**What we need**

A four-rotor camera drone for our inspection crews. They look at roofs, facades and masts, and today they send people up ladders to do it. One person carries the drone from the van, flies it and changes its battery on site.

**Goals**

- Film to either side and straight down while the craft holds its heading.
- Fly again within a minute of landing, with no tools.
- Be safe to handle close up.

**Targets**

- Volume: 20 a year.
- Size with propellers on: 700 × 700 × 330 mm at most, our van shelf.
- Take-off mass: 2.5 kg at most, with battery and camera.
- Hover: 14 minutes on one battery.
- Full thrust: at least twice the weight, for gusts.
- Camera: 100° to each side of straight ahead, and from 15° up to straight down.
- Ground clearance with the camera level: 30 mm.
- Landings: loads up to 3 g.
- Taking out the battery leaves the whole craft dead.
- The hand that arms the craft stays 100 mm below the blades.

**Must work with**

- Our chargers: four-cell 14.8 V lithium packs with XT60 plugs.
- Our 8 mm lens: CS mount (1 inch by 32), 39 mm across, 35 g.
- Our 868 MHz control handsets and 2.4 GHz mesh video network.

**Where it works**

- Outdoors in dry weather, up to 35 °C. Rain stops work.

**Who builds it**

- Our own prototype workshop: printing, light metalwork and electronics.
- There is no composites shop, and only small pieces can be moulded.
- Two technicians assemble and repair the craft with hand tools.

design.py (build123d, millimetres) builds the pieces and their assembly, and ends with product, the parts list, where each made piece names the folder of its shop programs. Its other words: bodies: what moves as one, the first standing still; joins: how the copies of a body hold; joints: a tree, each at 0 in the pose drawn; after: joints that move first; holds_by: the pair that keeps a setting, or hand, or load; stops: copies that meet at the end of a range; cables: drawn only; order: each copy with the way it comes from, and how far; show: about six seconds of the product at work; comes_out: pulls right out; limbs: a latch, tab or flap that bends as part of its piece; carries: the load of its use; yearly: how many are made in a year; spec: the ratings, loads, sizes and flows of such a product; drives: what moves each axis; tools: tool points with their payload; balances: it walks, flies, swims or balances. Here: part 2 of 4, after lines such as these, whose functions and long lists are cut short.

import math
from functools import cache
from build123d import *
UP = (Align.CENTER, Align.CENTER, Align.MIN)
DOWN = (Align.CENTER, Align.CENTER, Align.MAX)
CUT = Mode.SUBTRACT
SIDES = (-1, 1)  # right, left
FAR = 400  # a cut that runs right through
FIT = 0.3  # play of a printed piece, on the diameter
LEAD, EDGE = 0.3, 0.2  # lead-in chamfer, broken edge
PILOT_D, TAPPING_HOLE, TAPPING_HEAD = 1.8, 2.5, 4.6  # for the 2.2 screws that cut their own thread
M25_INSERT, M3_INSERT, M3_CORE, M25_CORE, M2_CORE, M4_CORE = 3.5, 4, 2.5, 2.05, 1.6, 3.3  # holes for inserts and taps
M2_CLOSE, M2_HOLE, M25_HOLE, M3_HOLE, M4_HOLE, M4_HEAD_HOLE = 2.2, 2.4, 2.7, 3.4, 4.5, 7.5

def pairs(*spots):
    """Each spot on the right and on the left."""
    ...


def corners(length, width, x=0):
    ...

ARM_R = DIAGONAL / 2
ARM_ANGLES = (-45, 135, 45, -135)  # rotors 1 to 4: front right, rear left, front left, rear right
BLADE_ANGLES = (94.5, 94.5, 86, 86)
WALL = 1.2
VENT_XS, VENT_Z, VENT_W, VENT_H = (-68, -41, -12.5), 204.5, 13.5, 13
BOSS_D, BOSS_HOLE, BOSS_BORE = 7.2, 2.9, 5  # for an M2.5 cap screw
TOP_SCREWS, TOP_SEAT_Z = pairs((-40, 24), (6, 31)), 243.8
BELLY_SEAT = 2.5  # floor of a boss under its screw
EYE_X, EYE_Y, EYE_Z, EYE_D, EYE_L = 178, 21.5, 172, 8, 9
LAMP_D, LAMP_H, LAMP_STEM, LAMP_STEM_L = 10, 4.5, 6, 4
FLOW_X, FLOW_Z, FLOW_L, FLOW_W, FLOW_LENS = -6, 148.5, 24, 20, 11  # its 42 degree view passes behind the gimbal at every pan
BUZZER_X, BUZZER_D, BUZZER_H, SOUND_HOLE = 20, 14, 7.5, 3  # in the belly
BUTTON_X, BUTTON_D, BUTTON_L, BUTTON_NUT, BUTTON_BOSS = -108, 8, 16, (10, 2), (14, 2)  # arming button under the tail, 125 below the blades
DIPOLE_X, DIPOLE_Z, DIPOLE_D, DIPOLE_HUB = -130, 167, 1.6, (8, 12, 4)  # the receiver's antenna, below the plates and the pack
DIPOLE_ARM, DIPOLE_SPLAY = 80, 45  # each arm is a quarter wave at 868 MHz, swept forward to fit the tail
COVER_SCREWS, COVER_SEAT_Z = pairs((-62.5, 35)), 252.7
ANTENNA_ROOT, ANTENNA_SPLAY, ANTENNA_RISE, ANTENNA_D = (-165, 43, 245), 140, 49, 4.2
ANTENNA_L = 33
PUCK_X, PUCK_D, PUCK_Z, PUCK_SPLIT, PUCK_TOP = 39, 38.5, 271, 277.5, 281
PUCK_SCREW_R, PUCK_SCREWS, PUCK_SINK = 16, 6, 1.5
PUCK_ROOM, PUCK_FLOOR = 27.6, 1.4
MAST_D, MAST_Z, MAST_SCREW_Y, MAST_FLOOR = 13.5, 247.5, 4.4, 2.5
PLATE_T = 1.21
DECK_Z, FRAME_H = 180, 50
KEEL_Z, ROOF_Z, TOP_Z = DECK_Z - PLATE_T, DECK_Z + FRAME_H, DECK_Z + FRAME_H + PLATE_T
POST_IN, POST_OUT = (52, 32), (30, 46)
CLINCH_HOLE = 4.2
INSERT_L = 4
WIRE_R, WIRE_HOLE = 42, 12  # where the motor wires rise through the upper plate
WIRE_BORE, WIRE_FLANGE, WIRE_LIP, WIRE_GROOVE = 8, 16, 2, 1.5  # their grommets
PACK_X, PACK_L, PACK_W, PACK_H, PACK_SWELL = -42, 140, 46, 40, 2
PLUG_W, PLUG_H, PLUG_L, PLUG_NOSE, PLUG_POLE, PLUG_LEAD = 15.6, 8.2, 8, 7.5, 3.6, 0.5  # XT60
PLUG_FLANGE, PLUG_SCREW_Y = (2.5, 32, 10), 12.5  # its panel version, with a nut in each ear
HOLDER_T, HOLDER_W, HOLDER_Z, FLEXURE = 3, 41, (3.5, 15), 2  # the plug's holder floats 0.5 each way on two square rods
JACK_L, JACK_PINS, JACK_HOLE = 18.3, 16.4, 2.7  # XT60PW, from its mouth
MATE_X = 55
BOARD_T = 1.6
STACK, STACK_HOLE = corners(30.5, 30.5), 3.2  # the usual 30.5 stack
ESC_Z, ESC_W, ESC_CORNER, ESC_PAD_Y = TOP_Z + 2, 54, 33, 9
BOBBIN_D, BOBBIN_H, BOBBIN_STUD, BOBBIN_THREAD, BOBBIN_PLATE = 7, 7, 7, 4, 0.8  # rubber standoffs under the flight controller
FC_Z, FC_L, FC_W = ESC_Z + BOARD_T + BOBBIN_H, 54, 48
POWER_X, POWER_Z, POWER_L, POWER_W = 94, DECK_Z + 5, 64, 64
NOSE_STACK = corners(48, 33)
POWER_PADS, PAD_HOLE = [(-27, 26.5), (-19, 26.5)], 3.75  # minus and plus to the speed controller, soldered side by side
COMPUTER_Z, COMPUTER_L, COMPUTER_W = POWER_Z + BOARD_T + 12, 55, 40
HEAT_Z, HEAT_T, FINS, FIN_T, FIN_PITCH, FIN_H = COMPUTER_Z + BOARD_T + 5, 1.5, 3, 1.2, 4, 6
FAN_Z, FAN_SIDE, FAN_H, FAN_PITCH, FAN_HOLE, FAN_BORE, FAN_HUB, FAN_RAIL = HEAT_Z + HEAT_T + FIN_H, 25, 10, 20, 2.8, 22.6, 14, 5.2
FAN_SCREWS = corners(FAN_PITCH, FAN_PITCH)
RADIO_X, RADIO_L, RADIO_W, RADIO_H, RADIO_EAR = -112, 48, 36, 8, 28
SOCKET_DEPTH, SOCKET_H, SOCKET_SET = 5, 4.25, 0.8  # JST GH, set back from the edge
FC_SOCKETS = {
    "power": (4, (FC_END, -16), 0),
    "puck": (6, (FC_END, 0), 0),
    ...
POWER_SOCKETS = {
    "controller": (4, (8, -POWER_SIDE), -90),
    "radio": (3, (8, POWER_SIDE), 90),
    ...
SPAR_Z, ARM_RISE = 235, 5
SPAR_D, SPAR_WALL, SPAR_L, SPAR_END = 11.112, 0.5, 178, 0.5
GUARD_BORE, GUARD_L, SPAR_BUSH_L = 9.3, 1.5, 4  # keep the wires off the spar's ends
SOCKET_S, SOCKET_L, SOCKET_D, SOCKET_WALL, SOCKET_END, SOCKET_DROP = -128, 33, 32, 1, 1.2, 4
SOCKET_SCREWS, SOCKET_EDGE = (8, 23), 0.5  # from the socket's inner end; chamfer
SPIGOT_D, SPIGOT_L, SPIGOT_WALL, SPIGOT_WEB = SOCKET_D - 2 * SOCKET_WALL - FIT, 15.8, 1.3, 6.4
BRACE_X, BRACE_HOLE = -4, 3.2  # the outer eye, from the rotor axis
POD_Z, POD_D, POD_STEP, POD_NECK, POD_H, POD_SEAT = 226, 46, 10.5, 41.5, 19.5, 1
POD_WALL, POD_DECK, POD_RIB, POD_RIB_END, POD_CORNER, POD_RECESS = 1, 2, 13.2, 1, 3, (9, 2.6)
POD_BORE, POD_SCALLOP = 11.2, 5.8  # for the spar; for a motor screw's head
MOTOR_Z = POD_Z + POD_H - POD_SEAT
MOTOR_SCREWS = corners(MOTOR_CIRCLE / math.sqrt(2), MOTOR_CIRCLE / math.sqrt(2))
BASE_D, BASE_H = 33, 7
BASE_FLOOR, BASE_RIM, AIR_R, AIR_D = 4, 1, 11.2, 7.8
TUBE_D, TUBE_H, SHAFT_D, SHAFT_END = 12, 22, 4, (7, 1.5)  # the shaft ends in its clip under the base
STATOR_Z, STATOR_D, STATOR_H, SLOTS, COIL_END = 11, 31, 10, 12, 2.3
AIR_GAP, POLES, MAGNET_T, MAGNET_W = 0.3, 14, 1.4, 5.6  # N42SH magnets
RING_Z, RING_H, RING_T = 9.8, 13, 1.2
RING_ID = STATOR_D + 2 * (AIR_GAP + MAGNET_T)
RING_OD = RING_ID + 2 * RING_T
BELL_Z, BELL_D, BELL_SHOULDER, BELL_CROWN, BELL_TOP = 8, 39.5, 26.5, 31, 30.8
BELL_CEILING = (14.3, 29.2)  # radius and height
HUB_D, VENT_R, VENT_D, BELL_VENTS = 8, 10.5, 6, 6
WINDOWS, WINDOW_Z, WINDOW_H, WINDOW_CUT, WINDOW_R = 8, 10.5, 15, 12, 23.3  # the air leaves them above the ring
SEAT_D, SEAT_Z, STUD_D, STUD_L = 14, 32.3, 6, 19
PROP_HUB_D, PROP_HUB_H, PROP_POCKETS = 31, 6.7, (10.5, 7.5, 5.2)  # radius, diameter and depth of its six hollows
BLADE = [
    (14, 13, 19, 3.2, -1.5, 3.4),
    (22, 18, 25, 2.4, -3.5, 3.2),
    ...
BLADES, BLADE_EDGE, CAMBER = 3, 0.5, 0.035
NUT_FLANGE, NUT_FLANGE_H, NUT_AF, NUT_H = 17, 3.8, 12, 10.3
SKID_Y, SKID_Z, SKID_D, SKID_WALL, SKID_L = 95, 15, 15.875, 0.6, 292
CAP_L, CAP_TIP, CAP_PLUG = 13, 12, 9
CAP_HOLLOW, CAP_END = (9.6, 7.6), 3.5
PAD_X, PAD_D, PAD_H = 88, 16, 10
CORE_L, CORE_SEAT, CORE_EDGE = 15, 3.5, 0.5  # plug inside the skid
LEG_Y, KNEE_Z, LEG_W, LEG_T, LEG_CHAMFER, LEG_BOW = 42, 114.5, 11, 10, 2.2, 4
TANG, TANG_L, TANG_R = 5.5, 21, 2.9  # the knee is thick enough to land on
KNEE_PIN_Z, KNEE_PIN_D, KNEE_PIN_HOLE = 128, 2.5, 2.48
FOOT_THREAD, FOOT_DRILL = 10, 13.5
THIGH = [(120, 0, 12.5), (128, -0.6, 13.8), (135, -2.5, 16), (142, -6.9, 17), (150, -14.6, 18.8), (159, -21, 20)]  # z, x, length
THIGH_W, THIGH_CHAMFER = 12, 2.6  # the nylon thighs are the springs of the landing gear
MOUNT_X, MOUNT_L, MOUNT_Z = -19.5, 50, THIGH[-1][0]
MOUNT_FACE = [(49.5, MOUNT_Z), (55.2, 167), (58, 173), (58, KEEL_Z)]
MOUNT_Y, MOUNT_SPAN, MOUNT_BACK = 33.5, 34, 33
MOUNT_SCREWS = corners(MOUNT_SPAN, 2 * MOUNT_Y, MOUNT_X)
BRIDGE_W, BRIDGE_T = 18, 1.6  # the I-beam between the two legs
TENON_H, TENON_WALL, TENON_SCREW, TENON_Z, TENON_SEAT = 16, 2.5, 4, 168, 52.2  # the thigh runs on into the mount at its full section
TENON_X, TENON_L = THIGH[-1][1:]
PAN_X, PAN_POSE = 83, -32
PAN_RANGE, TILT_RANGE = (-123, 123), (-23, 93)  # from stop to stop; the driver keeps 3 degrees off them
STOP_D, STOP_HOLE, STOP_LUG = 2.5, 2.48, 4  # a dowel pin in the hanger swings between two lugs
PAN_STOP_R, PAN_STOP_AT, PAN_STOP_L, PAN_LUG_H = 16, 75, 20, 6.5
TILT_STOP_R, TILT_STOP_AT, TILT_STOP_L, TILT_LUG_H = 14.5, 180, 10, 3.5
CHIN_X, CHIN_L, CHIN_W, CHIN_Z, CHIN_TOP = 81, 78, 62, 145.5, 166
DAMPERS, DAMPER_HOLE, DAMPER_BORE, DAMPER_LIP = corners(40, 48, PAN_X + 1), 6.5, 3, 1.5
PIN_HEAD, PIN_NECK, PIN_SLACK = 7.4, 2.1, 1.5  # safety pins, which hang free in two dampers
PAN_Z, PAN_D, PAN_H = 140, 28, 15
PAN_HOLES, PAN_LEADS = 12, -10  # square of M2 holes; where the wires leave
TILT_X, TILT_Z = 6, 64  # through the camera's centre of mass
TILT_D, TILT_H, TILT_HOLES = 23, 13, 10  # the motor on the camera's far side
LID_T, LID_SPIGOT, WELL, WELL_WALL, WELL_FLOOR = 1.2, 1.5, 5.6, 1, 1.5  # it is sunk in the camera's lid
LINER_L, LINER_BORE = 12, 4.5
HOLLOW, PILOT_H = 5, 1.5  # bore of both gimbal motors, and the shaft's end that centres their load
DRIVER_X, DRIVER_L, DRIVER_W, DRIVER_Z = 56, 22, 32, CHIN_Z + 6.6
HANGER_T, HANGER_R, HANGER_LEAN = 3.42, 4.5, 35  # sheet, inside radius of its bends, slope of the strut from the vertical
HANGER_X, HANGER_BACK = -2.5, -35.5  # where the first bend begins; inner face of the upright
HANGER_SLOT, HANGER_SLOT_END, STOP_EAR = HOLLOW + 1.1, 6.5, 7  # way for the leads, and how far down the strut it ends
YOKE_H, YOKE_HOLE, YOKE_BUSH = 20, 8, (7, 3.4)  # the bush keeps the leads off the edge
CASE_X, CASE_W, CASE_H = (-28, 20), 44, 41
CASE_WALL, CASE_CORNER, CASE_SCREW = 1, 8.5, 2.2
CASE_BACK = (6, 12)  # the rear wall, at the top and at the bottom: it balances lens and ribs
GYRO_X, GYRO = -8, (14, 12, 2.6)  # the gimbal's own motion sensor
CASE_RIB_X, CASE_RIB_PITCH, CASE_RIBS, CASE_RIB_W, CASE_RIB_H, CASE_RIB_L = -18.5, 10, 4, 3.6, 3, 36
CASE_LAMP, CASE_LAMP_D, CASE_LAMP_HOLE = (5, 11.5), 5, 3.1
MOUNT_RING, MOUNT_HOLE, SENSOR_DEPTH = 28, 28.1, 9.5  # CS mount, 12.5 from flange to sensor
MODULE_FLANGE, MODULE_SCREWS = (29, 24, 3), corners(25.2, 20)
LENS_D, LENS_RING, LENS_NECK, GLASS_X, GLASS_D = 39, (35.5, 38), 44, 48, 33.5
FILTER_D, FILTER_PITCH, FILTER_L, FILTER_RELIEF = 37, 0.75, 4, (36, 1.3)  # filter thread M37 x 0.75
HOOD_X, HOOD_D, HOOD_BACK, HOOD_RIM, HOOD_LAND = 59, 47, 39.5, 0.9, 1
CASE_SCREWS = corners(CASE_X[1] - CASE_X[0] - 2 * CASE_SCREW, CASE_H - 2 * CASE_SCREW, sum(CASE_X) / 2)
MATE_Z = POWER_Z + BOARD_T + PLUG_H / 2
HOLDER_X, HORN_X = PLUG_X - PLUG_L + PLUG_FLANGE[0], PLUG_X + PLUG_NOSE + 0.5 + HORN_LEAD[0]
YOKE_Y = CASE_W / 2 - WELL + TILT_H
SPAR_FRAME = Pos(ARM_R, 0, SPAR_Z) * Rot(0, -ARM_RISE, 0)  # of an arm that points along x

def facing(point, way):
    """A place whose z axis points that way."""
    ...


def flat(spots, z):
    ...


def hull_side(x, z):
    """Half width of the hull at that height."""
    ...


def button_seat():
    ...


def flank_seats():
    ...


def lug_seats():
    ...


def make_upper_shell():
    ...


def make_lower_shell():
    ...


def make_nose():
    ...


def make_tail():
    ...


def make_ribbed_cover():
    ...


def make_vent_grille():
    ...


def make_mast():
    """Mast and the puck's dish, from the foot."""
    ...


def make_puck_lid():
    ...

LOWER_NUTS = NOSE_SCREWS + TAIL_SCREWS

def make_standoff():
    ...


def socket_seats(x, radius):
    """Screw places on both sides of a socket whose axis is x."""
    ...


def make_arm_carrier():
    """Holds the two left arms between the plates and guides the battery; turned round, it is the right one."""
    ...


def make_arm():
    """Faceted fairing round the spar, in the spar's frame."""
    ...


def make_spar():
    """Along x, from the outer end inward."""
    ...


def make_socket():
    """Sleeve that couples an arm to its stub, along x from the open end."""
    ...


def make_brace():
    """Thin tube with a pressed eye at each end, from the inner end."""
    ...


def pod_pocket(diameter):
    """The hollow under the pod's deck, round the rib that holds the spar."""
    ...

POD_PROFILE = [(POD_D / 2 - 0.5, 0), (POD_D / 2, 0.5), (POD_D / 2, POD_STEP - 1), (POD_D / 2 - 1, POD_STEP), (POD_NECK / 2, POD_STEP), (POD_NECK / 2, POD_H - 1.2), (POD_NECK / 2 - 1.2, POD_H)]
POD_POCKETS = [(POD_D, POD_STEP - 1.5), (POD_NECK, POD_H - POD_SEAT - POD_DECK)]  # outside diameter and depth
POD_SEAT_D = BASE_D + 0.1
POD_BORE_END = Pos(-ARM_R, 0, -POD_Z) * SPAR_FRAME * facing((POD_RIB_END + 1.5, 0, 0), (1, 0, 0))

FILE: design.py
def make_pod():
    seat, recess = POD_H - POD_SEAT, POD_RECESS
    with BuildPart() as pod:
        with BuildSketch(Plane.XZ):
            Polygon((0, 0), *POD_PROFILE, (POD_SEAT_D / 2 + LEAD, POD_H), (POD_SEAT_D / 2, POD_H - LEAD), (POD_SEAT_D / 2, seat), (recess[0] / 2, seat), (recess[0] / 2, seat - recess[1]), (0, seat - recess[1]), align=None)
        revolve(axis=Axis.Z)
        for diameter, depth in POD_POCKETS:
            extrude(pod_pocket(diameter), depth, mode=CUT)
        with Locations((0, 0, seat)):
            with Locations(*MOTOR_SCREWS):
                Cylinder(M3_HOLE / 2, 2 * POD_DECK + 1, mode=CUT)
            with PolarLocations(AIR_R, 3, -90, 270):
                Cylinder(AIR_D / 2, 2 * POD_DECK, mode=CUT)
        with Locations(POD_BORE_END):
            Cylinder(POD_BORE / 2, POD_D, align=DOWN, mode=CUT)
        with Locations((BRACE_X, 0, 0)):
            Cylinder(1.5, SPAR_Z - POD_Z, align=UP, mode=CUT)
    return pod.part


def make_motor_base():
    with BuildPart() as base:
        Cylinder(BASE_D / 2, BASE_H, align=UP)
        chamfer(base.edges().sort_by(Axis.Z)[0], LEAD)
        with Locations((0, 0, BASE_FLOOR)):
            Cylinder(BASE_D / 2 - BASE_RIM, BASE_H, align=UP, mode=CUT)
        Cylinder(TUBE_D / 2, TUBE_H, align=UP)
        Cylinder(SHAFT_D / 2 + 0.05, FAR, mode=CUT)
        with Locations(*MOTOR_SCREWS):
            Cylinder(1.5, BASE_H, align=UP, mode=CUT)
        with PolarLocations(AIR_R, 4):
            Cylinder(AIR_D / 2, BASE_H, align=UP, mode=CUT)
    return base.part


def make_bell():
    """With its shaft and the propeller's stud."""
    r, stud, top = BELL_D / 2, STUD_D / 2, SEAT_Z + STUD_L
    with BuildPart() as bell:
        with BuildSketch(Plane.XZ):
            Polygon(
                (RING_OD / 2, BELL_Z), (r - LEAD, BELL_Z), (r, BELL_Z + LEAD), (r, BELL_SHOULDER), (r - 1.2, BELL_SHOULDER + 2.2), (BELL_CROWN / 2, BELL_TOP),
                (SEAT_D / 2, BELL_TOP), (SEAT_D / 2, SEAT_Z), (stud, SEAT_Z), (stud, top - 0.7), (stud - 0.7, top), (0, top),
                (0, TUBE_H + 0.1), (HUB_D / 2, TUBE_H + 0.1), (HUB_D / 2, BELL_CEILING[1]), BELL_CEILING, (RING_OD / 2, BELL_SHOULDER - 0.5), align=None,
            )
        revolve(axis=Axis.Z)
        with Locations((0, 0, -0.1)):
            Cylinder(SHAFT_D / 2, BELL_TOP, align=UP)
            Cylinder(SHAFT_END[0] / 2, SHAFT_END[1], align=DOWN)
        with Locations((0, 0, BELL_SHOULDER)):
            with PolarLocations(VENT_R, BELL_VENTS):
                Cylinder(VENT_D / 2, 20, align=UP, mode=CUT)
        with Locations((0, 0, WINDOW_Z)):
            with PolarLocations(WINDOW_R, WINDOWS):
                Cylinder(WINDOW_CUT / 2, WINDOW_H, align=UP, mode=CUT)
    return bell.part


def make_flux_ring():
    """With its magnets."""
    with BuildPart() as ring:
        with BuildSketch():
            Circle(RING_OD / 2)
            Circle(RING_ID / 2, mode=CUT)
        extrude(amount=RING_H)
        with Locations((0, 0, STATOR_Z - RING_Z)):
            with PolarLocations((RING_ID - MAGNET_T) / 2, POLES):
                Box(MAGNET_T, MAGNET_W, STATOR_H, align=UP)
    return ring.part


def blade_section(radius, chord, pitch, height, lead, thickness, hand):
    """Cambered section with blunt edges, across a blade that points along x."""
    sides = []
    for side in (1, -1):
        points = []
        for u in (0, 0.07, 0.3, 0.55, 0.8, 1):
            swell = 2.6 * math.sqrt(u) * (1 - u)
            along = chord * (0.5 - u)
            across = chord * CAMBER * (4 * u * (1 - u) - 0.6) + side * (BLADE_EDGE + (thickness - BLADE_EDGE) * swell) / 2
            p = Vector(0, along, across).rotate(Axis.X, pitch)
            points.append(Vector(radius, hand * (lead + p.Y), height + p.Z))
        sides.append(points)
    upper, lower = sides
    return Wire([Edge.make_spline(upper), Edge.make_line(upper[-1], lower[-1]), Edge.make_spline(lower[::-1]), Edge.make_line(lower[0], upper[0])])


def propeller(hand):
    """Three blades, 11.5 x 4.8 inch; hand 1 turns anticlockwise from above."""
    blade = Solid.make_loft([blade_section(*row, hand) for row in BLADE])
    with BuildPart() as prop:
        Cylinder(PROP_HUB_D / 2, PROP_HUB_H, align=UP)
        fillet(prop.edges().filter_by(GeomType.CIRCLE), 0.8)
        with PolarLocations(0, BLADES):
            add(blade)
        with PolarLocations(PROP_POCKETS[0], 2 * BLADES, 30):
            Cylinder(PROP_POCKETS[1] / 2, PROP_POCKETS[2], align=UP, mode=CUT)
        Cylinder(STUD_D / 2 + 0.1, FAR, mode=CUT)
    return prop.part


def make_propeller_ccw():
    return propeller(1)


def make_propeller_cw():
    return propeller(-1)


# Landing gear
def thigh_section(x, length, play=0):
    with BuildSketch() as section:
        with Locations((x, 0)):
            Rectangle(length + play, THIGH_W + play)
        chamfer(section.vertices(), THIGH_CHAMFER)
    return section.sketch


def make_leg_mount():
    """A bridge under the lower plate, in which the two legs' moments cancel; its ends show through the hull as the dark strips."""
    face = [(y, z - KEEL_Z) for y, z in MOUNT_FACE]
    depth, back = KEEL_Z - MOUNT_Z, MOUNT_BACK
    screws = [(x, y) for x, y in MOUNT_SCREWS if y > 0]
    with BuildPart() as mount:
        with BuildSketch(Plane.XZ):
            with Locations((TENON_X, -depth / 2)):
                Rectangle(BRIDGE_W, depth)
                Rectangle(BRIDGE_W, depth - 2 * BRIDGE_T, mode=CUT)
                Rectangle(BRIDGE_T, depth)
        extrude(amount=-back)
        with BuildSketch(Plane.YZ.offset(TENON_X)):
            Polygon(*face, (back, 0), (back, -depth), align=None)
        extrude(amount=TENON_L / 2 + TENON_WALL, both=True)
        with BuildSketch(Plane.YZ.offset(MOUNT_X)):
            Polygon(*face, (MOUNT_Y, 0), (MOUNT_Y, -1.6), (face[-1][0] - 1.4, -1.6), *[(y - 1.5, z) for y, z in face[2::-1]], align=None)
        extrude(amount=MOUNT_L / 2 - FIT, both=True)
        with BuildSketch():
            with Locations((MOUNT_X, MOUNT_Y + 1)):
                Rectangle(MOUNT_SPAN, 3)
            with Locations(*screws):
                Circle(BOSS_D / 2)
        extrude(amount=-depth)
        extrude(Pos(0, LEG_Y, -depth) * thigh_section(TENON_X, TENON_L, FIT), TENON_H, mode=CUT)
        with Locations(*screws):
            Cylinder(M3_INSERT / 2, INSERT_L + 2, align=DOWN, mode=CUT)
        with Locations(*flat(screws, -depth)):
            Cylinder(M25_INSERT / 2, INSERT_L + 3, align=UP, mode=CUT)
        with Locations((-POST_OUT[0], POST_OUT[1], 0)):
            Cylinder(3.2, 2.2, align=DOWN, mode=CUT)  # clears a standoff's screw
        with Locations(*[facing((TENON_X + end * TENON_SCREW, TENON_SEAT, TENON_Z - KEEL_Z), (0, 1, 0)) for end in (-1, 1)]):
            Cylinder(3.1, 20, align=UP, mode=CUT)
            Cylinder(M3_HOLE / 2, 12, mode=CUT)
        mirror(about=Plane.XZ)
    return mount.part


def make_upper_leg():
    """Curves back from the knee to its tenon; the origin is under the knee's socket."""
    foot = THIGH[0][0]
    with BuildPart() as leg:
        loft([Pos(0, 0, z - foot) * thigh_section(x, length) for z, x, length in THIGH])
        extrude(Pos(0, 0, MOUNT_Z - foot) * thigh_section(TENON_X, TENON_L), TENON_H)
        chamfer(leg.edges().group_by(Axis.Z)[-1], 0.8)
        Box(TANG + 0.2, TANG + 0.2, KNEE_Z + TANG_L + 0.2 - foot, align=UP, mode=CUT)
        with Locations(*[facing((TENON_X + end * TENON_SCREW, 0, TENON_Z - foot), (0, 1, 0)) for end in (-1, 1)]):
            Cylinder(M3_INSERT / 2, 20, mode=CUT)  # the inserts go in on the outer side
        with Locations(facing((0, 0, KNEE_PIN_Z - foot), (1, 0, 0))):
            Cylinder(KNEE_PIN_D / 2 + 0.16, 30, mode=CUT)
    return leg.part


def leg_line():
    """Centre line of the lower leg, from the skid's axis to the knee: x outward, y up."""
    return SagittaArc((0, 0), (LEG_Y - SKID_Y, KNEE_Z - SKID_Z), -LEG_BOW, mode=Mode.PRIVATE).edge()


def leg_outline():
    line = leg_line()
    knee = line @ 1
    with BuildSketch() as outline:
        with Locations(line.arc_center):
            Circle(line.radius + LEG_W / 2)
            Circle(line.radius - LEG_W / 2, mode=CUT)
        Polygon((-LEG_W, 0), (LEG_W, 0), (LEG_W, knee.Y), (knee.X - LEG_W, knee.Y), align=None, mode=Mode.INTERSECT)
        Circle(SKID_D / 2, mode=CUT)  # saddle
        with Locations(knee):
            Rectangle(TANG, TANG_L, align=(Align.CENTER, Align.MIN))
        fillet(outline.vertices().filter_by(lambda v: abs(v.Y - knee.Y) < 0.01 and abs(v.X - knee.X) < TANG), TANG_R)
        fillet(outline.vertices().group_by(Axis.Y)[-1], 1)
    return outline.sketch


def make_lower_leg():
    line = leg_line()
    knee = line @ 1
    with BuildPart() as chamfers:
        with BuildSketch(Plane.XZ.shift_origin((line.arc_center.X, 0, 0))):
            for across in (-1, 1):
                for up in (-1, 1):
                    r, z = line.radius + across * LEG_W / 2, up * LEG_T / 2
                    Polygon((r + across * 0.2, z + up * 0.2), (r + across * 0.2, z - up * (LEG_CHAMFER + 0.2)), (r - across * (LEG_CHAMFER + 0.2), z + up * 0.2), align=None)
        revolve(axis=Axis((line.arc_center.X, 0, 0), (0, 0, 1)), revolution_arc=50)
    with BuildPart() as leg:
        extrude(leg_outline(), LEG_T / 2, both=True)
        with Locations((0, line.arc_center.Y, 0)):
            add(chamfers.part, mode=CUT)
        with Locations(*[(knee.X, knee.Y + TANG_L, up * (TANG + LEG_T) / 2) for up in (-1, 1)]):
            Box(30, 2 * TANG_L, LEG_T, mode=CUT)
        with Locations((knee.X, KNEE_PIN_Z - SKID_Z)):
            Cylinder(KNEE_PIN_HOLE / 2, LEG_T, mode=CUT)
        with Locations(facing((0, 0, 0), line % 0)):
            Cylinder(2, SKID_D / 2 + FOOT_THREAD, align=UP, mode=CUT)
            Cylinder(M4_CORE / 2, SKID_D / 2 + FOOT_DRILL, align=UP, mode=CUT)
    return leg.part


def make_skid():
    """Along x; the leg stands on +z."""
    with BuildPart() as skid:
        with BuildSketch(Plane.YZ):
            Circle(SKID_D / 2)
            Circle(SKID_D / 2 - SKID_WALL, mode=CUT)
        extrude(amount=SKID_L / 2, both=True)
        Cylinder(M4_HOLE / 2, SKID_D, align=UP, mode=CUT)
        Cylinder(M4_HEAD_HOLE / 2, SKID_D, align=DOWN, mode=CUT)
    return skid.part


CORE_D = SKID_D - 2 * SKID_WALL - 0.15


def make_skid_core():
    """Keeps the tube round under the leg's screw."""
    with BuildPart() as core:
        Cylinder(CORE_D / 2, CORE_L, rotation=(0, 90, 0))
        chamfer(core.edges().filter_by(GeomType.CIRCLE), CORE_EDGE)
        Cylinder(M4_HOLE / 2, SKID_D, mode=CUT)
        with Locations((0, 0, -CORE_SEAT)):
            Cylinder(M4_HEAD_HOLE / 2, SKID_D, align=DOWN, mode=CUT)
    return core.part


def make_skid_cap():
    plug = SKID_D / 2 - SKID_WALL - 0.08  # room for the adhesive
    with BuildPart() as cap:
        with BuildSketch(Plane.XZ) as profile:
            Polygon((0, CAP_L), (CAP_TIP / 2, CAP_L), (SKID_D / 2, 0), (plug, 0), (plug, 1.5 - CAP_PLUG), (plug - 0.8, -CAP_PLUG), (CAP_HOLLOW[0] / 2, -CAP_PLUG), (CAP_HOLLOW[1] / 2, CAP_L - CAP_END), (0, CAP_L - CAP_END), align=None)
            fillet(profile.vertices().group_by(Axis.Y)[-1].sort_by(Axis.X)[-1], 1)
        revolve(axis=Axis.Z)
    return cap.part


def pad_blank():
    with BuildPart() as blank:
        Cone(PAD_D / 2 - 0.3, PAD_D / 2, PAD_H, align=UP)
        fillet(blank.edges().sort_by(Axis.Z)[0], 3)
    return blank.part


def make_skid_pad():
    with BuildPart() as pad:
        add(pad_blank())
        with Locations((0, 0, SKID_Z)):
            Cylinder(SKID_D / 2, 2 * PAD_D, rotation=(0, 90, 0), mode=CUT)
    return pad.part


# Gimbal
DRIVER_SCREWS = pairs((DRIVER_X, DRIVER_W / 2 - 3))


def stop_lugs(radius, middle, swing):
    """Places of the two lugs that a stop pin meets, about the z axis."""
    return [Rot(0, 0, middle + angle) * Pos(radius + 0.7, side * (STOP_D + STOP_LUG) / 2) for side, angle in zip(SIDES, swing)]


def make_chin_tray():
    """Hangs on the dampers and carries the pan motor; the origin is on the pan axis, on its underside."""
    height, drop = CHIN_TOP - CHIN_Z, CHIN_Z - PAN_Z
    dampers = [(x - PAN_X, y) for x, y in DAMPERS]
    with BuildPart() as tray:
        with Locations((CHIN_X - PAN_X, 0, 0)):
            Box(CHIN_L, CHIN_W, height, align=UP)
        fillet(tray.edges().filter_by(Axis.Z), 1)
        with Locations((CHIN_X - PAN_X, 0, 1.4)):
            Box(CHIN_L - 2, CHIN_W - 2, height, align=UP, mode=CUT)
        with Locations(*[(x, math.copysign(CHIN_W / 2 - 7, y), height) for x, y in dampers]):
            Box(14, 13, PLATE_T, align=DOWN)
        with Locations(*[(x + end * 6.5, math.copysign(CHIN_W / 2 - 3.5, y), height) for x, y in dampers for end in (-1, 1)]):
            Box(1, 6, height - 1, align=DOWN)
        Cylinder(PAN_D / 2, drop, align=DOWN)
        with Locations(*stop_lugs(PAN_STOP_R, PAN_STOP_AT, PAN_RANGE)):
            Box(STOP_LUG, STOP_LUG, PAN_LUG_H, align=DOWN)
        with Locations((0, 0, 2 - drop)):
            Cylinder(PAN_D / 2 - 1.4, 10, align=UP, mode=CUT)
            Cylinder(HOLLOW / 2 + 0.5, 10, mode=CUT)
            with Locations(*corners(PAN_HOLES, PAN_HOLES)):
                Cylinder(M2_HOLE / 2, 10, mode=CUT)
            with Locations((PAN_LEADS, 0)):
                Box(2.4, 5, 10, mode=CUT)
        with Locations(*[(x - PAN_X, y, 1) for x, y in DRIVER_SCREWS]):
            Cylinder(2.4, DRIVER_Z - CHIN_Z - 1, align=UP)
            Cylinder(PILOT_D / 2, 10, align=UP, mode=CUT)
        with Locations(*flat(dampers, height)):
            Cylinder(DAMPER_HOLE / 2, 6, mode=CUT)
        with Locations(*dampers[::3]):
            Cylinder(4, 6, mode=CUT)  # ways for the two safety pins
    return tray.part


HANGER_TOP = PAN_Z - PAN_H
HANGER_BENDS = (90 - HANGER_LEAN, HANGER_LEAN)
SETBACKS = [math.tan(math.radians(angle / 2)) for angle in HANGER_BENDS]  # from a bend's corner to its start, per mm of radius
HANGER_NECK = (HANGER_X - HANGER_R * SETBACKS[0], HANGER_TOP - HANGER_T)  # x and z of the inner corners
HANGER_KNEE = (HANGER_BACK, HANGER_NECK[1] - (HANGER_NECK[0] - HANGER_BACK) / math.tan(math.radians(HANGER_LEAN)))
HANGER_SCREWS = [tuple(at.position)[:2] for at in PolarLocations(PAN_HOLES / math.sqrt(2), 3, -90, 270)]
PAN_STOP = tuple(Vector(PAN_STOP_R, 0).rotate(Axis.Z, PAN_STOP_AT))[:2]
YOKE_SCREWS = corners(TILT_HOLES, TILT_HOLES, TILT_X)


def hanger_tab():
    """The end under the pan motor, with an ear for the stop pin."""
    with BuildSketch() as tab:
        Circle(PAN_D / 2)
        with Locations(PAN_STOP):
            Circle(STOP_EAR / 2)
        split(bisect_by=Plane.YZ)
        Rectangle(-HANGER_X, PAN_D, align=(Align.MAX, Align.CENTER))
    return tab.sketch


def make_hanger():
    """Bent sheet from the pan motor back and down, then round the camera to the tilt motor; the origin is on the floor under the pan axis."""
    rear, foot, outside = HANGER_BACK - HANGER_T, TILT_Z - YOKE_H / 2, YOKE_Y + HANGER_T
    inner = [HANGER_NECK, HANGER_KNEE]
    outer = [(HANGER_NECK[0] - HANGER_T * SETBACKS[0], HANGER_TOP), (rear, HANGER_KNEE[1] + HANGER_T * SETBACKS[1])]

    def bend(sketch, spots, radius):
        fillet(sketch.vertices().filter_by(lambda v: any(math.dist((v.X, v.Y), spot) < 0.01 for spot in spots)), radius)

    with BuildPart() as hanger:
        with BuildSketch(Plane.XZ) as strut:
            Polygon((0, HANGER_TOP), *outer, (rear, foot), (HANGER_BACK, foot), *inner[::-1], (0, HANGER_NECK[1]), align=None)
            bend(strut, inner, HANGER_R)
            bend(strut, outer, HANGER_R + HANGER_T)
        extrude(amount=PAN_D / 2, both=True)
        extrude(Plane.XY.offset(HANGER_NECK[1]) * hanger_tab(), HANGER_T)
        with BuildSketch(Plane.XY.offset(foot)) as yoke:
            Polygon((rear, 0), (HANGER_BACK, 0), (HANGER_BACK, YOKE_Y), (TILT_X, YOKE_Y), (TILT_X, outside), (rear, outside), align=None)
            bend(yoke, [(HANGER_BACK, YOKE_Y)], HANGER_R)
            bend(yoke, [(rear, outside)], HANGER_R + HANGER_T)
        extrude(amount=YOKE_H)
        with Locations(facing((TILT_X, YOKE_Y, TILT_Z), (0, 1, 0))):
            Cylinder(YOKE_H / 2, HANGER_T, align=UP)
            Cylinder(YOKE_HOLE / 2, 10, mode=CUT)
        for d, spots in ((M2_HOLE, YOKE_SCREWS), (STOP_HOLE, [(TILT_X - TILT_STOP_R, 0)])):
            with Locations(*[facing((x, YOKE_Y, TILT_Z + z), (0, 1, 0)) for x, z in spots]):
                Cylinder(d / 2, 10, mode=CUT)
        for d, spots in ((M2_HOLE, HANGER_SCREWS), (STOP_HOLE, [PAN_STOP]), (HANGER_SLOT, [(0, 0)])):
            with Locations(*flat(spots, HANGER_TOP)):
                Cylinder(d / 2, HANGER_T, align=DOWN, mode=CUT)
        with Locations((0, 0, HANGER_TOP)):  # the leads' slot runs through the first bend
            Box(PAN_D, HANGER_SLOT, HANGER_T + 1, align=(Align.MAX, Align.CENTER, Align.MAX), mode=CUT)
        with BuildSketch(Location((HANGER_NECK[0], 0, HANGER_NECK[1]), (0, -HANGER_BENDS[0], 0))):
            SlotCenterPoint((-HANGER_SLOT_END / 2, 0), (0, 0), HANGER_SLOT)
        extrude(amount=HANGER_T + 1, both=True, mode=CUT)
    return hanger.part


def case_pocket(play=0):
    front, high = CASE_X[1] - CASE_WALL, CASE_H / 2 - CASE_WALL
    with BuildSketch() as pocket:
        Polygon((front, -high), (front, high), (CASE_X[0] + CASE_BACK[0], high), (CASE_X[0] + CASE_BACK[1], -high), align=None)
        fillet(pocket.vertices(), CASE_CORNER)
        if play:
            offset(amount=-play / 2)
    return pocket.sketch


def case_outline():
    with BuildSketch() as outline:
        with Locations((sum(CASE_X) / 2, 0)):
            Rectangle(CASE_X[1] - CASE_X[0], CASE_H)
    return outline.sketch


CASE_RIM = CASE_W / 2 - LID_T
CASE_RIB_XS = [CASE_RIB_X + k * CASE_RIB_PITCH for k in range(CASE_RIBS)]
CASE_THREAD, CASE_DRILL = 5.5, 7.5


def make_camera_case():
    """A cup that opens to the left; x is the lens axis."""
    with BuildPart() as case:
        extrude(Plane.XZ.offset(-CASE_RIM) * case_outline(), CASE_RIM + CASE_W / 2)
        with Locations(*[(x, 0, CASE_H / 2) for x in CASE_RIB_XS]):
            Box(CASE_RIB_W, CASE_RIB_L, CASE_RIB_H, align=UP)
        extrude(Plane.XZ.offset(-CASE_RIM) * case_pocket(), CASE_RIM + CASE_W / 2 - CASE_WALL, mode=CUT)
        with Locations(*[facing((x, CASE_RIM, z), (0, 1, 0)) for x, z in CASE_SCREWS]):
            Cylinder(1, CASE_THREAD, align=DOWN, mode=CUT)
            Cylinder(M2_CORE / 2, CASE_DRILL, align=DOWN, mode=CUT)
        with Locations(facing((CASE_X[1], 0, 0), (1, 0, 0))):
            Cylinder(MOUNT_HOLE / 2, 8, mode=CUT)
        with Locations(*[facing((CASE_X[1], y, z), (1, 0, 0)) for y, z in MODULE_SCREWS]):
            Cylinder(M2_CLOSE / 2, 8, mode=CUT)
        with Locations(facing((CASE_LAMP[0], -CASE_W / 2, CASE_LAMP[1]), (0, 1, 0))):
            Cylinder(CASE_LAMP_HOLE / 2, 4, mode=CUT)
    return case.part


def make_camera_lid():
    """From its outer face inward, with the well in which the tilt motor sits."""
    with BuildPart() as lid:
        extrude(case_outline(), LID_T)
        extrude(case_pocket(FIT) - case_pocket(FIT + 2 * WALL), LID_T + LID_SPIGOT)
        with Locations((TILT_X, 0, 0)):
            with Locations(*stop_lugs(TILT_STOP_R, TILT_STOP_AT, TILT_RANGE)):
                Box(STOP_LUG, STOP_LUG, TILT_LUG_H, align=DOWN)
            Cylinder(TILT_D / 2 + FIT + WELL_WALL, WELL + WELL_FLOOR, align=UP)
            Cylinder(TILT_D / 2 + FIT, WELL, align=UP, mode=CUT)
            Cylinder(HOLLOW / 2 + 0.55, FAR, mode=CUT)
        with Locations(*CASE_SCREWS, *YOKE_SCREWS):
            Cylinder(M2_HOLE / 2, FAR, mode=CUT)
    return lid.part


HOOD_L, HOOD_BORE = HOOD_X - LENS_NECK, GLASS_D + 0.9
HOOD_THROAT, HOOD_STEP = HOOD_BACK - 1, HOOD_LAND + 1
RELIEF_R, RELIEF_W = FILTER_RELIEF[0] / 2, FILTER_RELIEF[1]


def make_lens_hood():
    with BuildPart() as hood:
        with BuildSketch(Plane.XZ):
            Polygon(
                (HOOD_BORE / 2, -FILTER_L), (FILTER_D / 2 - LEAD, -FILTER_L), (FILTER_D / 2, LEAD - FILTER_L), (FILTER_D / 2, -RELIEF_W), (RELIEF_R, -RELIEF_W), (RELIEF_R, 0),
                (HOOD_BACK / 2, 0), (HOOD_D / 2, HOOD_L - HOOD_LAND), (HOOD_D / 2, HOOD_L), (HOOD_D / 2 - HOOD_RIM, HOOD_L), (HOOD_THROAT / 2, HOOD_STEP), (HOOD_BORE / 2, HOOD_LAND), align=None,
            )
        revolve(axis=Axis.Z)
        chamfer(hood.edges().group_by(Axis.Z)[-1], EDGE)
    return hood.part


# Boards that the maker makes
def board(length, width, holes, d):
    with BuildPart() as bare:
        with BuildSketch():
            RectangleRounded(length, width, 3)
            with Locations(*holes):
                Circle(d / 2, mode=CUT)
        extrude(amount=BOARD_T)
    return bare.part


def make_flight_controller():
    return board(FC_L, FC_W, STACK, STACK_HOLE)


JACK_X = MATE_X + JACK_PINS - POWER_X


def make_power_board():
    with BuildPart() as power:
        add(board(POWER_L, POWER_W, NOSE_STACK, M25_HOLE))
        for d, spots in ((PAD_HOLE, POWER_PADS), (JACK_HOLE, pairs((JACK_X, PLUG_POLE)))):
            with Locations(*spots):
                Cylinder(d / 2, FAR, mode=CUT)
    return power.part


def make_heat_plate():
    with BuildPart() as sink:
        with BuildSketch():
            RectangleRounded(COMPUTER_L, COMPUTER_W, 3)
            with Locations(*NOSE_STACK):
                Circle(M25_HOLE / 2, mode=CUT)
        extrude(amount=HEAT_T)
        with BuildSketch(Plane.XY.offset(HEAT_T)):
            with GridLocations(0, FIN_PITCH, 1, FINS):
                Rectangle(COMPUTER_L, FIN_T)
            with GridLocations(0, FAN_PITCH, 1, 2):
                Rectangle(FAN_SIDE, FAN_RAIL)  # the fan stands on these
        extrude(amount=FIN_H)
        with Locations(*FAN_SCREWS):
            Cylinder(1.25, FAR, mode=CUT)
    return sink.part


# Bought units
def make_stator_core():
    with BuildPart() as core:
        with BuildSketch():
            Circle(STATOR_D / 2)
            Circle(STATOR_D / 2 - 1.1, mode=CUT)
            with PolarLocations(STATOR_D / 2, SLOTS, 180 / SLOTS):
                Rectangle(4, 1.6, mode=CUT)
            with PolarLocations(STATOR_D / 2 - 4.5, SLOTS):
                Rectangle(8, 2.2)
            Circle(TUBE_D / 2 + 2.2)
            Circle(TUBE_D / 2, mode=CUT)
        extrude(amount=STATOR_H)
    return core.part

def make_stator_winding():
    with BuildPart() as winding:
        with BuildPart(mode=Mode.PRIVATE) as coil:
            with BuildSketch(Plane.YZ.offset(TUBE_D / 2 + 2.4)):
                RectangleRounded(4.2, STATOR_H + 2.6, 1.6)
            with BuildSketch(Plane.YZ.offset(STATOR_D / 2 - 1.6)):
                RectangleRounded(6.2, STATOR_H + 2 * COIL_END, 2.4)
            loft()
            Box(STATOR_D, 2.2, STATOR_H, mode=CUT)
        with Locations((0, 0, STATOR_H / 2)):
            with PolarLocations(0, SLOTS):
                add(coil.part)
        with BuildSketch(Plane.XY.offset(-COIL_END - 0.3)):
            Circle(AIR_R + 0.8)
            Circle(AIR_R - 0.8, mode=CUT)  # links between the coils
        extrude(amount=1.6)
    return winding.part


def sleeve(outside, bore, length):
    """Spacer, washer or liner on z = 0."""
    with BuildPart() as ring:
        Cylinder(outside / 2, length, align=UP)
        Cylinder(bore / 2, length, align=UP, mode=CUT)
    return ring.part


def make_wire_grommet():
    with BuildPart() as grommet:
        with Locations((0, 0, WIRE_LIP / 2), (0, 0, -WIRE_GROOVE - WIRE_LIP / 2)):
            Cylinder(WIRE_FLANGE / 2, WIRE_LIP)
        fillet(grommet.edges().filter_by(GeomType.CIRCLE), 0.4 * WIRE_LIP)
        Cylinder(WIRE_HOLE / 2, WIRE_GROOVE, align=DOWN)
        Cylinder(WIRE_BORE / 2, FAR, mode=CUT)
    return grommet.part


def make_prop_nut():
    with BuildPart() as nut:
        Cylinder(NUT_FLANGE / 2, NUT_FLANGE_H, align=UP)
        chamfer(nut.edges().sort_by(Axis.Z)[-1], 0.8)
        with BuildSketch(Plane.XY.offset(NUT_FLANGE_H)):
            RegularPolygon(NUT_AF / 2, 6, major_radius=False)
        extrude(amount=NUT_H - NUT_FLANGE_H - 1)
        with Locations((0, 0, NUT_H)):
            Cone(NUT_AF / 2 - 0.1, NUT_AF / 2 - 0.8, 1, align=DOWN)
        Cylinder(STUD_D / 2, FAR, mode=CUT)
    return nut.part


def gimbal_base(diameter, height, holes):
    """Fixed half of a gimbal motor, with its stator, bearings and encoder, on z = 0."""
    with BuildPart() as base:
        Cylinder(diameter / 2, 3, align=UP)
        Cylinder(4.5, height - 3.4, align=UP)
        with Locations((0, 0, 3.6)):
            Cylinder(diameter / 2 - 2.8, height - 7.2, align=UP)
        Cylinder(HOLLOW / 2 + 0.55, FAR, mode=CUT)
        with Locations(*corners(holes, holes)):
            Cylinder(1, 3, align=UP, mode=CUT)
    return base.part


def gimbal_rotor(diameter, height, holes):
    with BuildPart() as rotor:
        with Locations((0, 0, 3.3)):
            Cylinder(diameter / 2, height - 3.3, align=UP)
            Cylinder(diameter / 2 - 2.5, height - 6.3, align=UP, mode=CUT)
        with Locations((0, 0, height)):
            Cylinder(HOLLOW / 2 + 0.5, height - 0.5, align=DOWN)
            Cylinder(HOLLOW / 2 + 0.4, PILOT_H, align=UP)
            with Locations(*corners(holes, holes)):
                Cylinder(1, 3, align=DOWN, mode=CUT)
        Cylinder(HOLLOW / 2, FAR, mode=CUT)
    return rotor.part


def make_camera_module():
    """Sensor board behind a CS mount; z is the lens axis, from the inside of the case's front wall."""
    with BuildPart() as module:
        Box(*MODULE_FLANGE, align=DOWN)
        chamfer(module.edges().group_by(Axis.Z)[-1], 0.6)
        with Locations((0, 0, -4.5)):
            Cylinder(MOUNT_RING / 2, 7.5, align=UP)
        with Locations((0, 0, -SENSOR_DEPTH)):
            Cylinder(11, SENSOR_DEPTH, align=UP)
            Box(25, 25, BOARD_T, align=DOWN)
        with Locations((0, 0, -SENSOR_DEPTH - BOARD_T)):
            Box(12, 12, 1.2, align=DOWN)
        with Locations((0, 0, -3)):
            Cylinder(12.7, 10, align=UP, mode=CUT)
        with Locations(*MODULE_SCREWS):
            Cylinder(1, 3, align=DOWN, mode=CUT)
    return module.part


BARREL_L = LENS_NECK - CASE_X[1]
GLASS_SEAT = BARREL_L - FILTER_L - 0.6


def make_lens_barrel():
    """Along z from the case's front face."""
    ring, r = [x - CASE_X[1] for x in LENS_RING], LENS_D / 2
    with BuildPart() as barrel:
        with BuildSketch(Plane.XZ):
            Polygon((0, -2), (12.7, -2), (12.7, 2), (r - 0.8, 2), (r - 0.8, 0.2), (r, 0.2), (r, ring[0] - 1), (r - 1, ring[0]), (r - 1, ring[1]), (r, ring[1]), (r, BARREL_L), (FILTER_D / 2, BARREL_L), (FILTER_D / 2, GLASS_SEAT), (0, GLASS_SEAT), align=None)
        revolve(axis=Axis.Z)
    return barrel.part


def make_lens_glass():
    top = GLASS_X - CASE_X[1] - GLASS_SEAT
    with BuildPart() as glass:
        with BuildSketch(Plane.XZ):
            with BuildLine():
                Polyline((GLASS_D / 2, top - 2), (GLASS_D / 2, 0), (0, 0), (0, top))
                TangentArc((0, top), (GLASS_D / 2, top - 2), tangent=(1, 0))
            make_face()
        revolve(axis=Axis.Z)
    return glass.part


def lamp(diameter):
    """Domed lamp on z = 0, with a stem behind it."""
    k = diameter / LAMP_D
    with BuildPart() as dome:
        Cylinder(diameter / 2, LAMP_H * k, align=UP)
        fillet(dome.edges().sort_by(Axis.Z)[-1], 0.8 * LAMP_H * k)
        Cylinder(LAMP_STEM * k / 2, LAMP_STEM_L * k, align=DOWN)
    return dome.part


def make_antenna():
    with BuildPart() as antenna:
        Cylinder(ANTENNA_D / 2, ANTENNA_L, align=UP)
        fillet(antenna.edges().sort_by(Axis.Z)[-1], 1)
        Cylinder(1.5, INSERT_L + 1, align=DOWN)
    return antenna.part


def make_range_sensor():
    with BuildPart() as sensor:
        Cylinder(EYE_D / 2, EYE_L, align=DOWN)
        chamfer(sensor.edges().filter_by(GeomType.CIRCLE), 0.4)
    return sensor.part


def make_flow_sensor():
    with BuildPart() as sensor:
        Box(FLOW_L, FLOW_W, 5, align=UP)
        Cylinder(FLOW_LENS / 2, 3, align=DOWN)
    return sensor.part


def make_navigation_module():
    with BuildPart() as module:
        Cylinder(PUCK_ROOM / 2 - FIT, 1.2, align=UP)
        Box(16, 16, 5.4, align=UP)  # patch antenna
    return module.part


def make_arming_button():
    with BuildPart() as button:
        Cylinder(BUTTON_D / 2 + 1, 1.2, align=UP)
        Cylinder(BUTTON_D / 2 - 1, 2.2, align=UP)
        Cylinder(BUTTON_D / 2, BUTTON_L, align=DOWN)
    return button.part


def make_button_nut():
    with BuildPart() as nut:
        with BuildSketch():
            RegularPolygon(BUTTON_NUT[0] / 2, 6, major_radius=False)
            Circle(BUTTON_D / 2, mode=CUT)
        extrude(amount=-BUTTON_NUT[1])
    return nut.part


def make_buzzer():
    with BuildPart() as buzzer:
        Cylinder(BUZZER_D / 2, BUZZER_H, align=UP)
        Cylinder(1, 2, align=UP, mode=CUT)
    return buzzer.part


def make_fan():
    """Blows toward -z; frame and rotor are one solid."""
    with BuildPart() as fan:
        with BuildSketch():
            RectangleRounded(FAN_SIDE, FAN_SIDE, 2)
            Circle(FAN_BORE / 2, mode=CUT)
            with Locations(*FAN_SCREWS):
                Circle(FAN_HOLE / 2, mode=CUT)
            Circle(FAN_HUB / 2)
        extrude(amount=FAN_H)
        with PolarLocations((FAN_HUB + FAN_BORE) / 4, 3, -90):
            Box((FAN_BORE - FAN_HUB) / 2 + 1, 3, 1.8, align=UP)  # struts
        with Locations((0, 0, 0.6 * FAN_H)):
            with PolarLocations(FAN_HUB / 2 + 1.2, 7):
                Box(4.4, 6, 0.6, rotation=(50, 0, 0))  # blades
    return fan.part


def make_bobbin_stud():
    with BuildPart() as stud:
        Cylinder(BOBBIN_D / 2, BOBBIN_PLATE, align=UP)
        Cylinder(1.5, BOBBIN_STUD, align=DOWN)
    return stud.part


def make_bobbin_rubber():
    with BuildPart() as rubber:
        with Locations((0, 0, BOBBIN_H - BOBBIN_PLATE)):
            Cylinder(BOBBIN_D / 2, BOBBIN_H - 2 * BOBBIN_PLATE, align=DOWN)
            Cylinder(2.3, BOBBIN_THREAD - BOBBIN_PLATE, align=DOWN, mode=CUT)
    return rubber.part


def make_bobbin_nut():
    with BuildPart() as nut:
        with Locations((0, 0, BOBBIN_H)):
            Cylinder(BOBBIN_D / 2, BOBBIN_PLATE, align=DOWN)
            Cylinder(2.3, BOBBIN_THREAD, align=DOWN)
            Cylinder(1.5, BOBBIN_THREAD, align=DOWN, mode=CUT)
    return nut.part


def make_battery():
    with BuildPart() as pack:
        Box(PACK_L, PACK_W, PACK_H, align=UP)
        fillet(pack.edges().filter_by(Axis.X), 2)
    return pack.part


def make_battery_plug():
    """XT60 on the pack's leads, along x from its mating face."""
    with BuildPart() as plug:
        with Locations((-PLUG_L / 2, 0, 0)):
            Box(PLUG_L, PLUG_W, PLUG_H)
        with BuildSketch(Plane.YZ) as nose:
            Rectangle(PLUG_W - 2.2, PLUG_H - 2.2)
            chamfer(nose.vertices().group_by(Axis.X)[0], 1.8)  # key
        extrude(amount=PLUG_NOSE)
        chamfer(plug.edges().group_by(Axis.X)[-1], PLUG_LEAD)
        with BuildSketch(Plane.YZ.offset(-PLUG_L)):
            RectangleRounded(*PLUG_FLANGE[1:], 3)
            with Locations((-PLUG_SCREW_Y, 0), (PLUG_SCREW_Y, 0)):
                Circle(1.25, mode=CUT)
        extrude(amount=PLUG_FLANGE[0])
    return plug.part


def make_battery_socket():
    with BuildPart() as socket:
        with Locations((JACK_L / 2, 0, 0)):
            Box(JACK_L, PLUG_W, PLUG_H)
        with BuildSketch(Plane.YZ) as mouth:
            Rectangle(PLUG_W - 2.1, PLUG_H - 2.1)
            chamfer(mouth.vertices().group_by(Axis.X)[0], 1.8)
        extrude(amount=PLUG_NOSE + 0.2, mode=CUT)
        chamfer(socket.faces().sort_by(Axis.X)[0].inner_wires()[0].edges(), PLUG_LEAD - 0.1)
    return socket.part


def signal_socket(ways):
    """JST GH socket with its latched plug in it; the wires leave along x."""
    with BuildPart() as socket:
        with Locations((-SOCKET_DEPTH / 2, 0, 0)):
            Box(SOCKET_DEPTH, 1.25 * ways + 3.25, SOCKET_H, align=UP)
        with Locations((0.75, 0, 0.6)):
            Box(1.5, 1.25 * ways + 1.25, SOCKET_H - 1.2, align=UP)
    return socket.part


MOTOR_PLUG_R, MOTOR_PLUG_H = 34, 4.8


def make_speed_controller():
    with BuildPart() as esc:
        with BuildSketch():
            Rectangle(ESC_W, ESC_W - 6)
            Rectangle(2 * ESC_CORNER, 2 * ESC_CORNER, rotation=45, mode=Mode.INTERSECT)
            with Locations(*STACK):
                Circle(1.6, mode=CUT)
        extrude(amount=BOARD_T)
        with Locations((0, 0, BOARD_T)):
            with GridLocations(6.4, 6.4, 3, 4):
                Box(5, 5, 1, align=UP)  # power transistors
            with Locations((-17, 0), (17, 0)):
                Box(6, 6, 1, align=UP)
            with Locations((FC_SOCKETS["esc"][1][0], FC_W / 2 - 2)):
                Box(9, 4, 3, align=UP)
            with PolarLocations(MOTOR_PLUG_R - 4.5, 4, 45):
                Box(9, 10, MOTOR_PLUG_H, align=UP)  # three 2 mm sockets each, with their plugs
    return esc.part


def make_computer():
    with BuildPart() as computer:
        add(board(COMPUTER_L, COMPUTER_W, NOSE_STACK, M25_HOLE))
        with Locations((0, 0, BOARD_T)):
            Box(38, 26, 2.6, align=UP)
            Box(16, 16, HEAT_Z - COMPUTER_Z - BOARD_T, align=UP)  # processor with its thermal pad
            with Locations((-COMPUTER_L / 2 + 2.5, 0), (COMPUTER_L / 2 - 2.5, 0)):
                Box(5, 24, 3.5, align=UP)
    return computer.part


def make_mesh_radio():
    with BuildPart() as radio:
        Box(RADIO_L, RADIO_W, RADIO_H, align=UP)
        fillet(radio.edges().filter_by(Axis.Z), 2)
        with BuildSketch():
            SlotCenterToCenter(2 * RADIO_EAR, 7)
            with Locations((-RADIO_EAR, 0), (RADIO_EAR, 0)):
                Circle(1.35, mode=CUT)
        extrude(amount=2)
    return radio.part


def block(size):
    """A small sealed module or plug on z = 0."""
    with BuildPart() as module:
        Box(*size, align=UP)
    return module.part


def make_receiver_antenna():
    """Dipole of two sleeved wires on a hub, bent to a V; their tips are bonded to the tail's wall with neutral silicone."""
    with BuildPart() as dipole:
        Box(*DIPOLE_HUB, align=UP)
        with Locations(*[Rot(0, 0, side * DIPOLE_SPLAY) * facing((0, 0, DIPOLE_HUB[2] - DIPOLE_D), (1, 0, 0)) for side in SIDES]):
            Cylinder(DIPOLE_D / 2, DIPOLE_ARM, align=UP)
    return dipole.part


def make_gimbal_driver():
    with BuildPart() as driver:
        add(board(DRIVER_L, DRIVER_W, [(0, y) for _, y in DRIVER_SCREWS], M2_HOLE))
        with Locations((0, 0, BOARD_T)):
            Box(7, 7, 1.2, align=UP)
            with Locations((DRIVER_L / 2 - 2, 0)):
                Box(4, 18, 3, align=UP)
    return driver.part


DAMPER_H = KEEL_Z - CHIN_TOP


def make_damper():
    """Hollow silicone ball with a neck at each end, about its middle."""
    half, neck = DAMPER_H / 2, DAMPER_HOLE / 2
    with BuildPart() as damper:
        with BuildSketch(Plane.XZ):
            with BuildLine():
                ThreePointArc((4.2, -half), (5.7, 0), (4.2, half))
                for end in (-1, 1):
                    top = half + PLATE_T
                    Polyline(*[(r, end * z) for r, z in ((4.2, half), (neck, half), (neck, top), (4.2, top), (neck, top + DAMPER_LIP), (DAMPER_BORE / 2, top + DAMPER_LIP), (DAMPER_BORE / 2, half - 1.5), (4, 0))])
            make_face()
        revolve(axis=Axis.Z)
    return damper.part


PIN_GRIP = DAMPER_H + 2 * (PLATE_T + DAMPER_LIP) + PIN_SLACK


def make_safety_pin():
    """Its washer snaps over the barb."""
    shank = DAMPER_BORE / 2 - 0.1
    with BuildPart() as pin:
        Cylinder(PIN_HEAD / 2, 1, align=DOWN)
        Cylinder(shank, PIN_GRIP, align=UP)
        with Locations((0, 0, PIN_GRIP + 1.1)):
            Cylinder(PIN_NECK / 2, 2, align=DOWN)
            Cone(shank, shank / 2, 1.4, align=UP)
    return pin.part


# Standard fasteners; a screw's origin is the face under its head
HEADS = {"cap": {2: (3.8, 2, 1.5), 2.5: (4.5, 2.5, 2), 3: (5.5, 3, 2.5), 4: (7, 4, 3)}, "button": {3: (5.7, 1.65, 2)}, "pan": {2: (4, 1.6, 1.2), 2.2: (4.2, 1.8, 1.2)}}


@cache
def screw(kind, d, length):
    across, high, key = HEADS[kind][d]
    with BuildPart() as fastener:
        Cylinder(across / 2, high, align=UP)
        fillet(fastener.edges().sort_by(Axis.Z)[-1], high * (0.1 if kind == "cap" else 0.7))
        Cylinder(d / 2, length, align=DOWN)
        with BuildSketch(Plane.XY.offset(high)):
            RegularPolygon(key / 2, 6, major_radius=False)
        extrude(amount=-high / 2, mode=CUT)
    return fastener.part


@cache
def insert(d):
    with BuildPart() as bush:
        Cylinder((d + 1) / 2, INSERT_L, align=DOWN)
        Cylinder(d / 2, INSERT_L, align=DOWN, mode=CUT)
    return bush.part


@cache
def press_nut(d):
    with BuildPart() as nut:
        Cylinder(3.15, 1.5, align=UP)
        Cylinder(CLINCH_HOLE / 2, 0.9, align=DOWN)
        Cylinder(d / 2, 10, mode=CUT)
    return nut.part


def dowel(d, length):
    with BuildPart() as pin:
        Cylinder(d / 2, length, align=UP)
        chamfer(pin.edges().filter_by(GeomType.CIRCLE), EDGE)
    return pin.part


# Places
FLIP = Rot(180, 0, 0)
ARMS = [Rot(0, 0, angle) for angle in ARM_ANGLES]
SPARS = [arm * SPAR_FRAME for arm in ARMS]
SOCKETS = [spar * Pos(SOCKET_S, 0, -SOCKET_DROP) for spar in SPARS]
PODS = [arm * Pos(ARM_R, 0, POD_Z) for arm in ARMS]
MOTORS = [arm * Pos(ARM_R, 0, MOTOR_Z) for arm in ARMS]
ROTORS = [Pos(motor.position) * Rot(0, 0, angle) for motor, angle in zip(MOTORS, BLADE_ANGLES)]
HALVES = [Rot(0, 0, 180), Rot(0, 0, 0)]  # right, left
LEG_SEATS = [facing((TENON_X + end * TENON_SCREW, side * TENON_SEAT, TENON_Z), (0, side, 0)) for side in SIDES for end in (-1, 1)]
LEGS = [half * Location(Plane((0, SKID_Y, SKID_Z), x_dir=(0, 1, 0), z_dir=(1, 0, 0))) for half in HALVES]
FOOT_WAY = leg_line() % 0
SKIDS = [half * Location(Plane((0, SKID_Y, SKID_Z), x_dir=(1, 0, 0), z_dir=(0, FOOT_WAY.X, FOOT_WAY.Y))) for half in HALVES]
PAN = Pos(PAN_X, 0, 0) * Rot(0, 0, PAN_POSE)
CAMERA = PAN * Pos(0, 0, TILT_Z)
LENS = CAMERA * Location(Plane((CASE_X[1], 0, 0), x_dir=(0, 1, 0), z_dir=(1, 0, 0)))
TILT = CAMERA * Location(Plane((TILT_X, YOKE_Y, 0), x_dir=(1, 0, 0), z_dir=(0, -1, 0)))
PAN_BASE, PAN_ROTOR = Pos(PAN_X, 0, PAN_Z) * FLIP, PAN * Pos(0, 0, PAN_Z) * Rot(0, 0, 45) * FLIP
FC, POWER = Pos(0, 0, FC_Z), Pos(POWER_X, 0, POWER_Z)
BUTTON = button_seat()
PLUG_SEATS = [facing((HOLDER_X + HOLDER_T, side * PLUG_SCREW_Y, MATE_Z), (1, 0, 0)) for side in SIDES]
GYRO_SEAT = CAMERA * Location(Plane((GYRO_X, CASE_WALL - CASE_W / 2, 0), x_dir=(1, 0, 0), z_dir=(0, 1, 0)))
SIGNAL_SOCKETS = [(ways, at * Pos(*spot, BOARD_T) * Rot(0, 0, angle)) for at, table in ((FC, FC_SOCKETS), (POWER, POWER_SOCKETS)) for ways, spot, angle in table.values()]
UNDER_SOCKET = facing((SOCKET_SCREWS[0], 0, 0), (0, 0, -1))
ARM_SEATS = [at * seat for at in SOCKETS for seat in socket_seats(SOCKET_SCREWS[1], SOCKET_D / 2)]
STUB_SIDES = [(0, 0), (0, 1), (1, 0), (2, 0), (2, 1), (3, 1)]  # arm and side; the tail lies against the other two
STUB_SEATS = [SOCKETS[k] * socket_seats(SOCKET_SCREWS[0], SOCKET_D / 2)[side] for k, side in STUB_SIDES]
INSERT_DROP = Pos(0, 0, (SPIGOT_D - SOCKET_D - FIT) / 2)

if __name__ == "__main__":
    grille, standoff, carrier, arm, spar, socket, brace = make_vent_grille(), make_standoff(), make_arm_carrier(), make_arm(), make_spar(), make_socket(), make_brace()
    pod, base, core, winding, bell, left_bell, flux_ring = make_pod(), make_motor_base(), make_stator_core(), make_stator_winding(), make_bell(), make_bell(), make_flux_ring()
    ccw, cw, prop_nut, left_nut = make_propeller_ccw(), make_propeller_cw(), make_prop_nut(), make_prop_nut()
    upper_leg, lower_leg, knee_pin, skid, skid_core, cap, pad = make_upper_leg(), make_lower_leg(), dowel(KNEE_PIN_D, 12), make_skid(), make_skid_core(), make_skid_cap(), make_skid_pad()
    stack_spacer, short_spacer, long_spacer = sleeve(6, 3.2, ESC_Z - TOP_Z), sleeve(5, 2.7, POWER_Z - DECK_Z), sleeve(5, 2.7, COMPUTER_Z - POWER_Z - BOARD_T)
    dome, antenna, eye, damper, safety_pin, pin_washer = lamp(LAMP_D), make_antenna(), make_range_sensor(), make_damper(), make_safety_pin(), sleeve(PIN_HEAD, PIN_NECK + 0.05, 1)
    socket_2, socket_3, socket_4, socket_5 = signal_socket(2), signal_socket(3), signal_socket(4), signal_socket(5)
    socket_6, socket_7, socket_8, wire_grommet = signal_socket(6), signal_socket(7), signal_socket(8), make_wire_grommet()
    wire_sleeve, liner = sleeve(AIR_D - 0.05, AIR_D - 0.45, POD_DECK + BASE_H), sleeve(HOLLOW - 0.05, LINER_BORE, LINER_L)
    spar_bush, bobbin_stud, bobbin_rubber, bobbin_nut = sleeve(SPAR_D - 2 * SPAR_WALL - 0.06, GUARD_BORE, SPAR_BUSH_L), make_bobbin_stud(), make_bobbin_rubber(), make_bobbin_nut()
    assembly = Compound(children=[
        Location() * make_upper_shell(),  # Upper shell-1
        Location() * make_lower_shell(),  # Lower shell-1
        Location() * make_nose(),  # Nose-1
        Location() * make_tail(),  # Tail-1
        Location() * make_ribbed_cover(),  # Ribbed cover-1
        *[Location(Plane((x, side * (hull_side(x, VENT_Z) - 0.3), VENT_Z), x_dir=(1, 0, 0), z_dir=(0, side, 0))) * grille for x in VENT_XS for side in SIDES],  # Vent grille
        Pos(PUCK_X, 0, MAST_Z) * make_mast(),  # Mast-1
        Pos(PUCK_X, 0, PUCK_SPLIT) * make_puck_lid(),  # Puck lid-1
        Pos(PUCK_X, 0, PUCK_Z + PUCK_FLOOR) * make_navigation_module(),  # Navigation module-1
        *[Pos(PUCK_X, 0, PUCK_TOP - PUCK_SINK) * at * screw("pan", 2.2, 6.5) for at in PolarLocations(PUCK_SCREW_R, PUCK_SCREWS)],  # Puck screw
        *[Pos(x, y, MAST_Z - MAST_FLOOR) * FLIP * screw("pan", 2.2, 9.5) for x, y in pairs((PUCK_X, MAST_SCREW_Y))],  # Mast screw
        *[Pos(x, y, TOP_SEAT_Z) * screw("cap", 2.5, 16) for x, y in TOP_SCREWS],  # Top screw
        *[at * screw("pan", 2.2, 6.5) for at in flank_seats()],  # Flank screw
        *[Pos(x, y, COVER_SEAT_Z) * screw("cap", 2.5, 25) for x, y in COVER_SCREWS],  # Cover screw
        *[at * screw("pan", 2.2, 6.5) for at in lug_seats()],  # Lug screw
        *[Pos(x, y, KEEL_Z - BELLY_SEAT) * FLIP * screw("cap", 2.5, 6) for x, y in LOWER_NUTS],  # End screw
        *[Pos(x, y, MOUNT_Z - BELLY_SEAT) * FLIP * screw("cap", 2.5, 6) for x, y in MOUNT_SCREWS],  # Belly screw
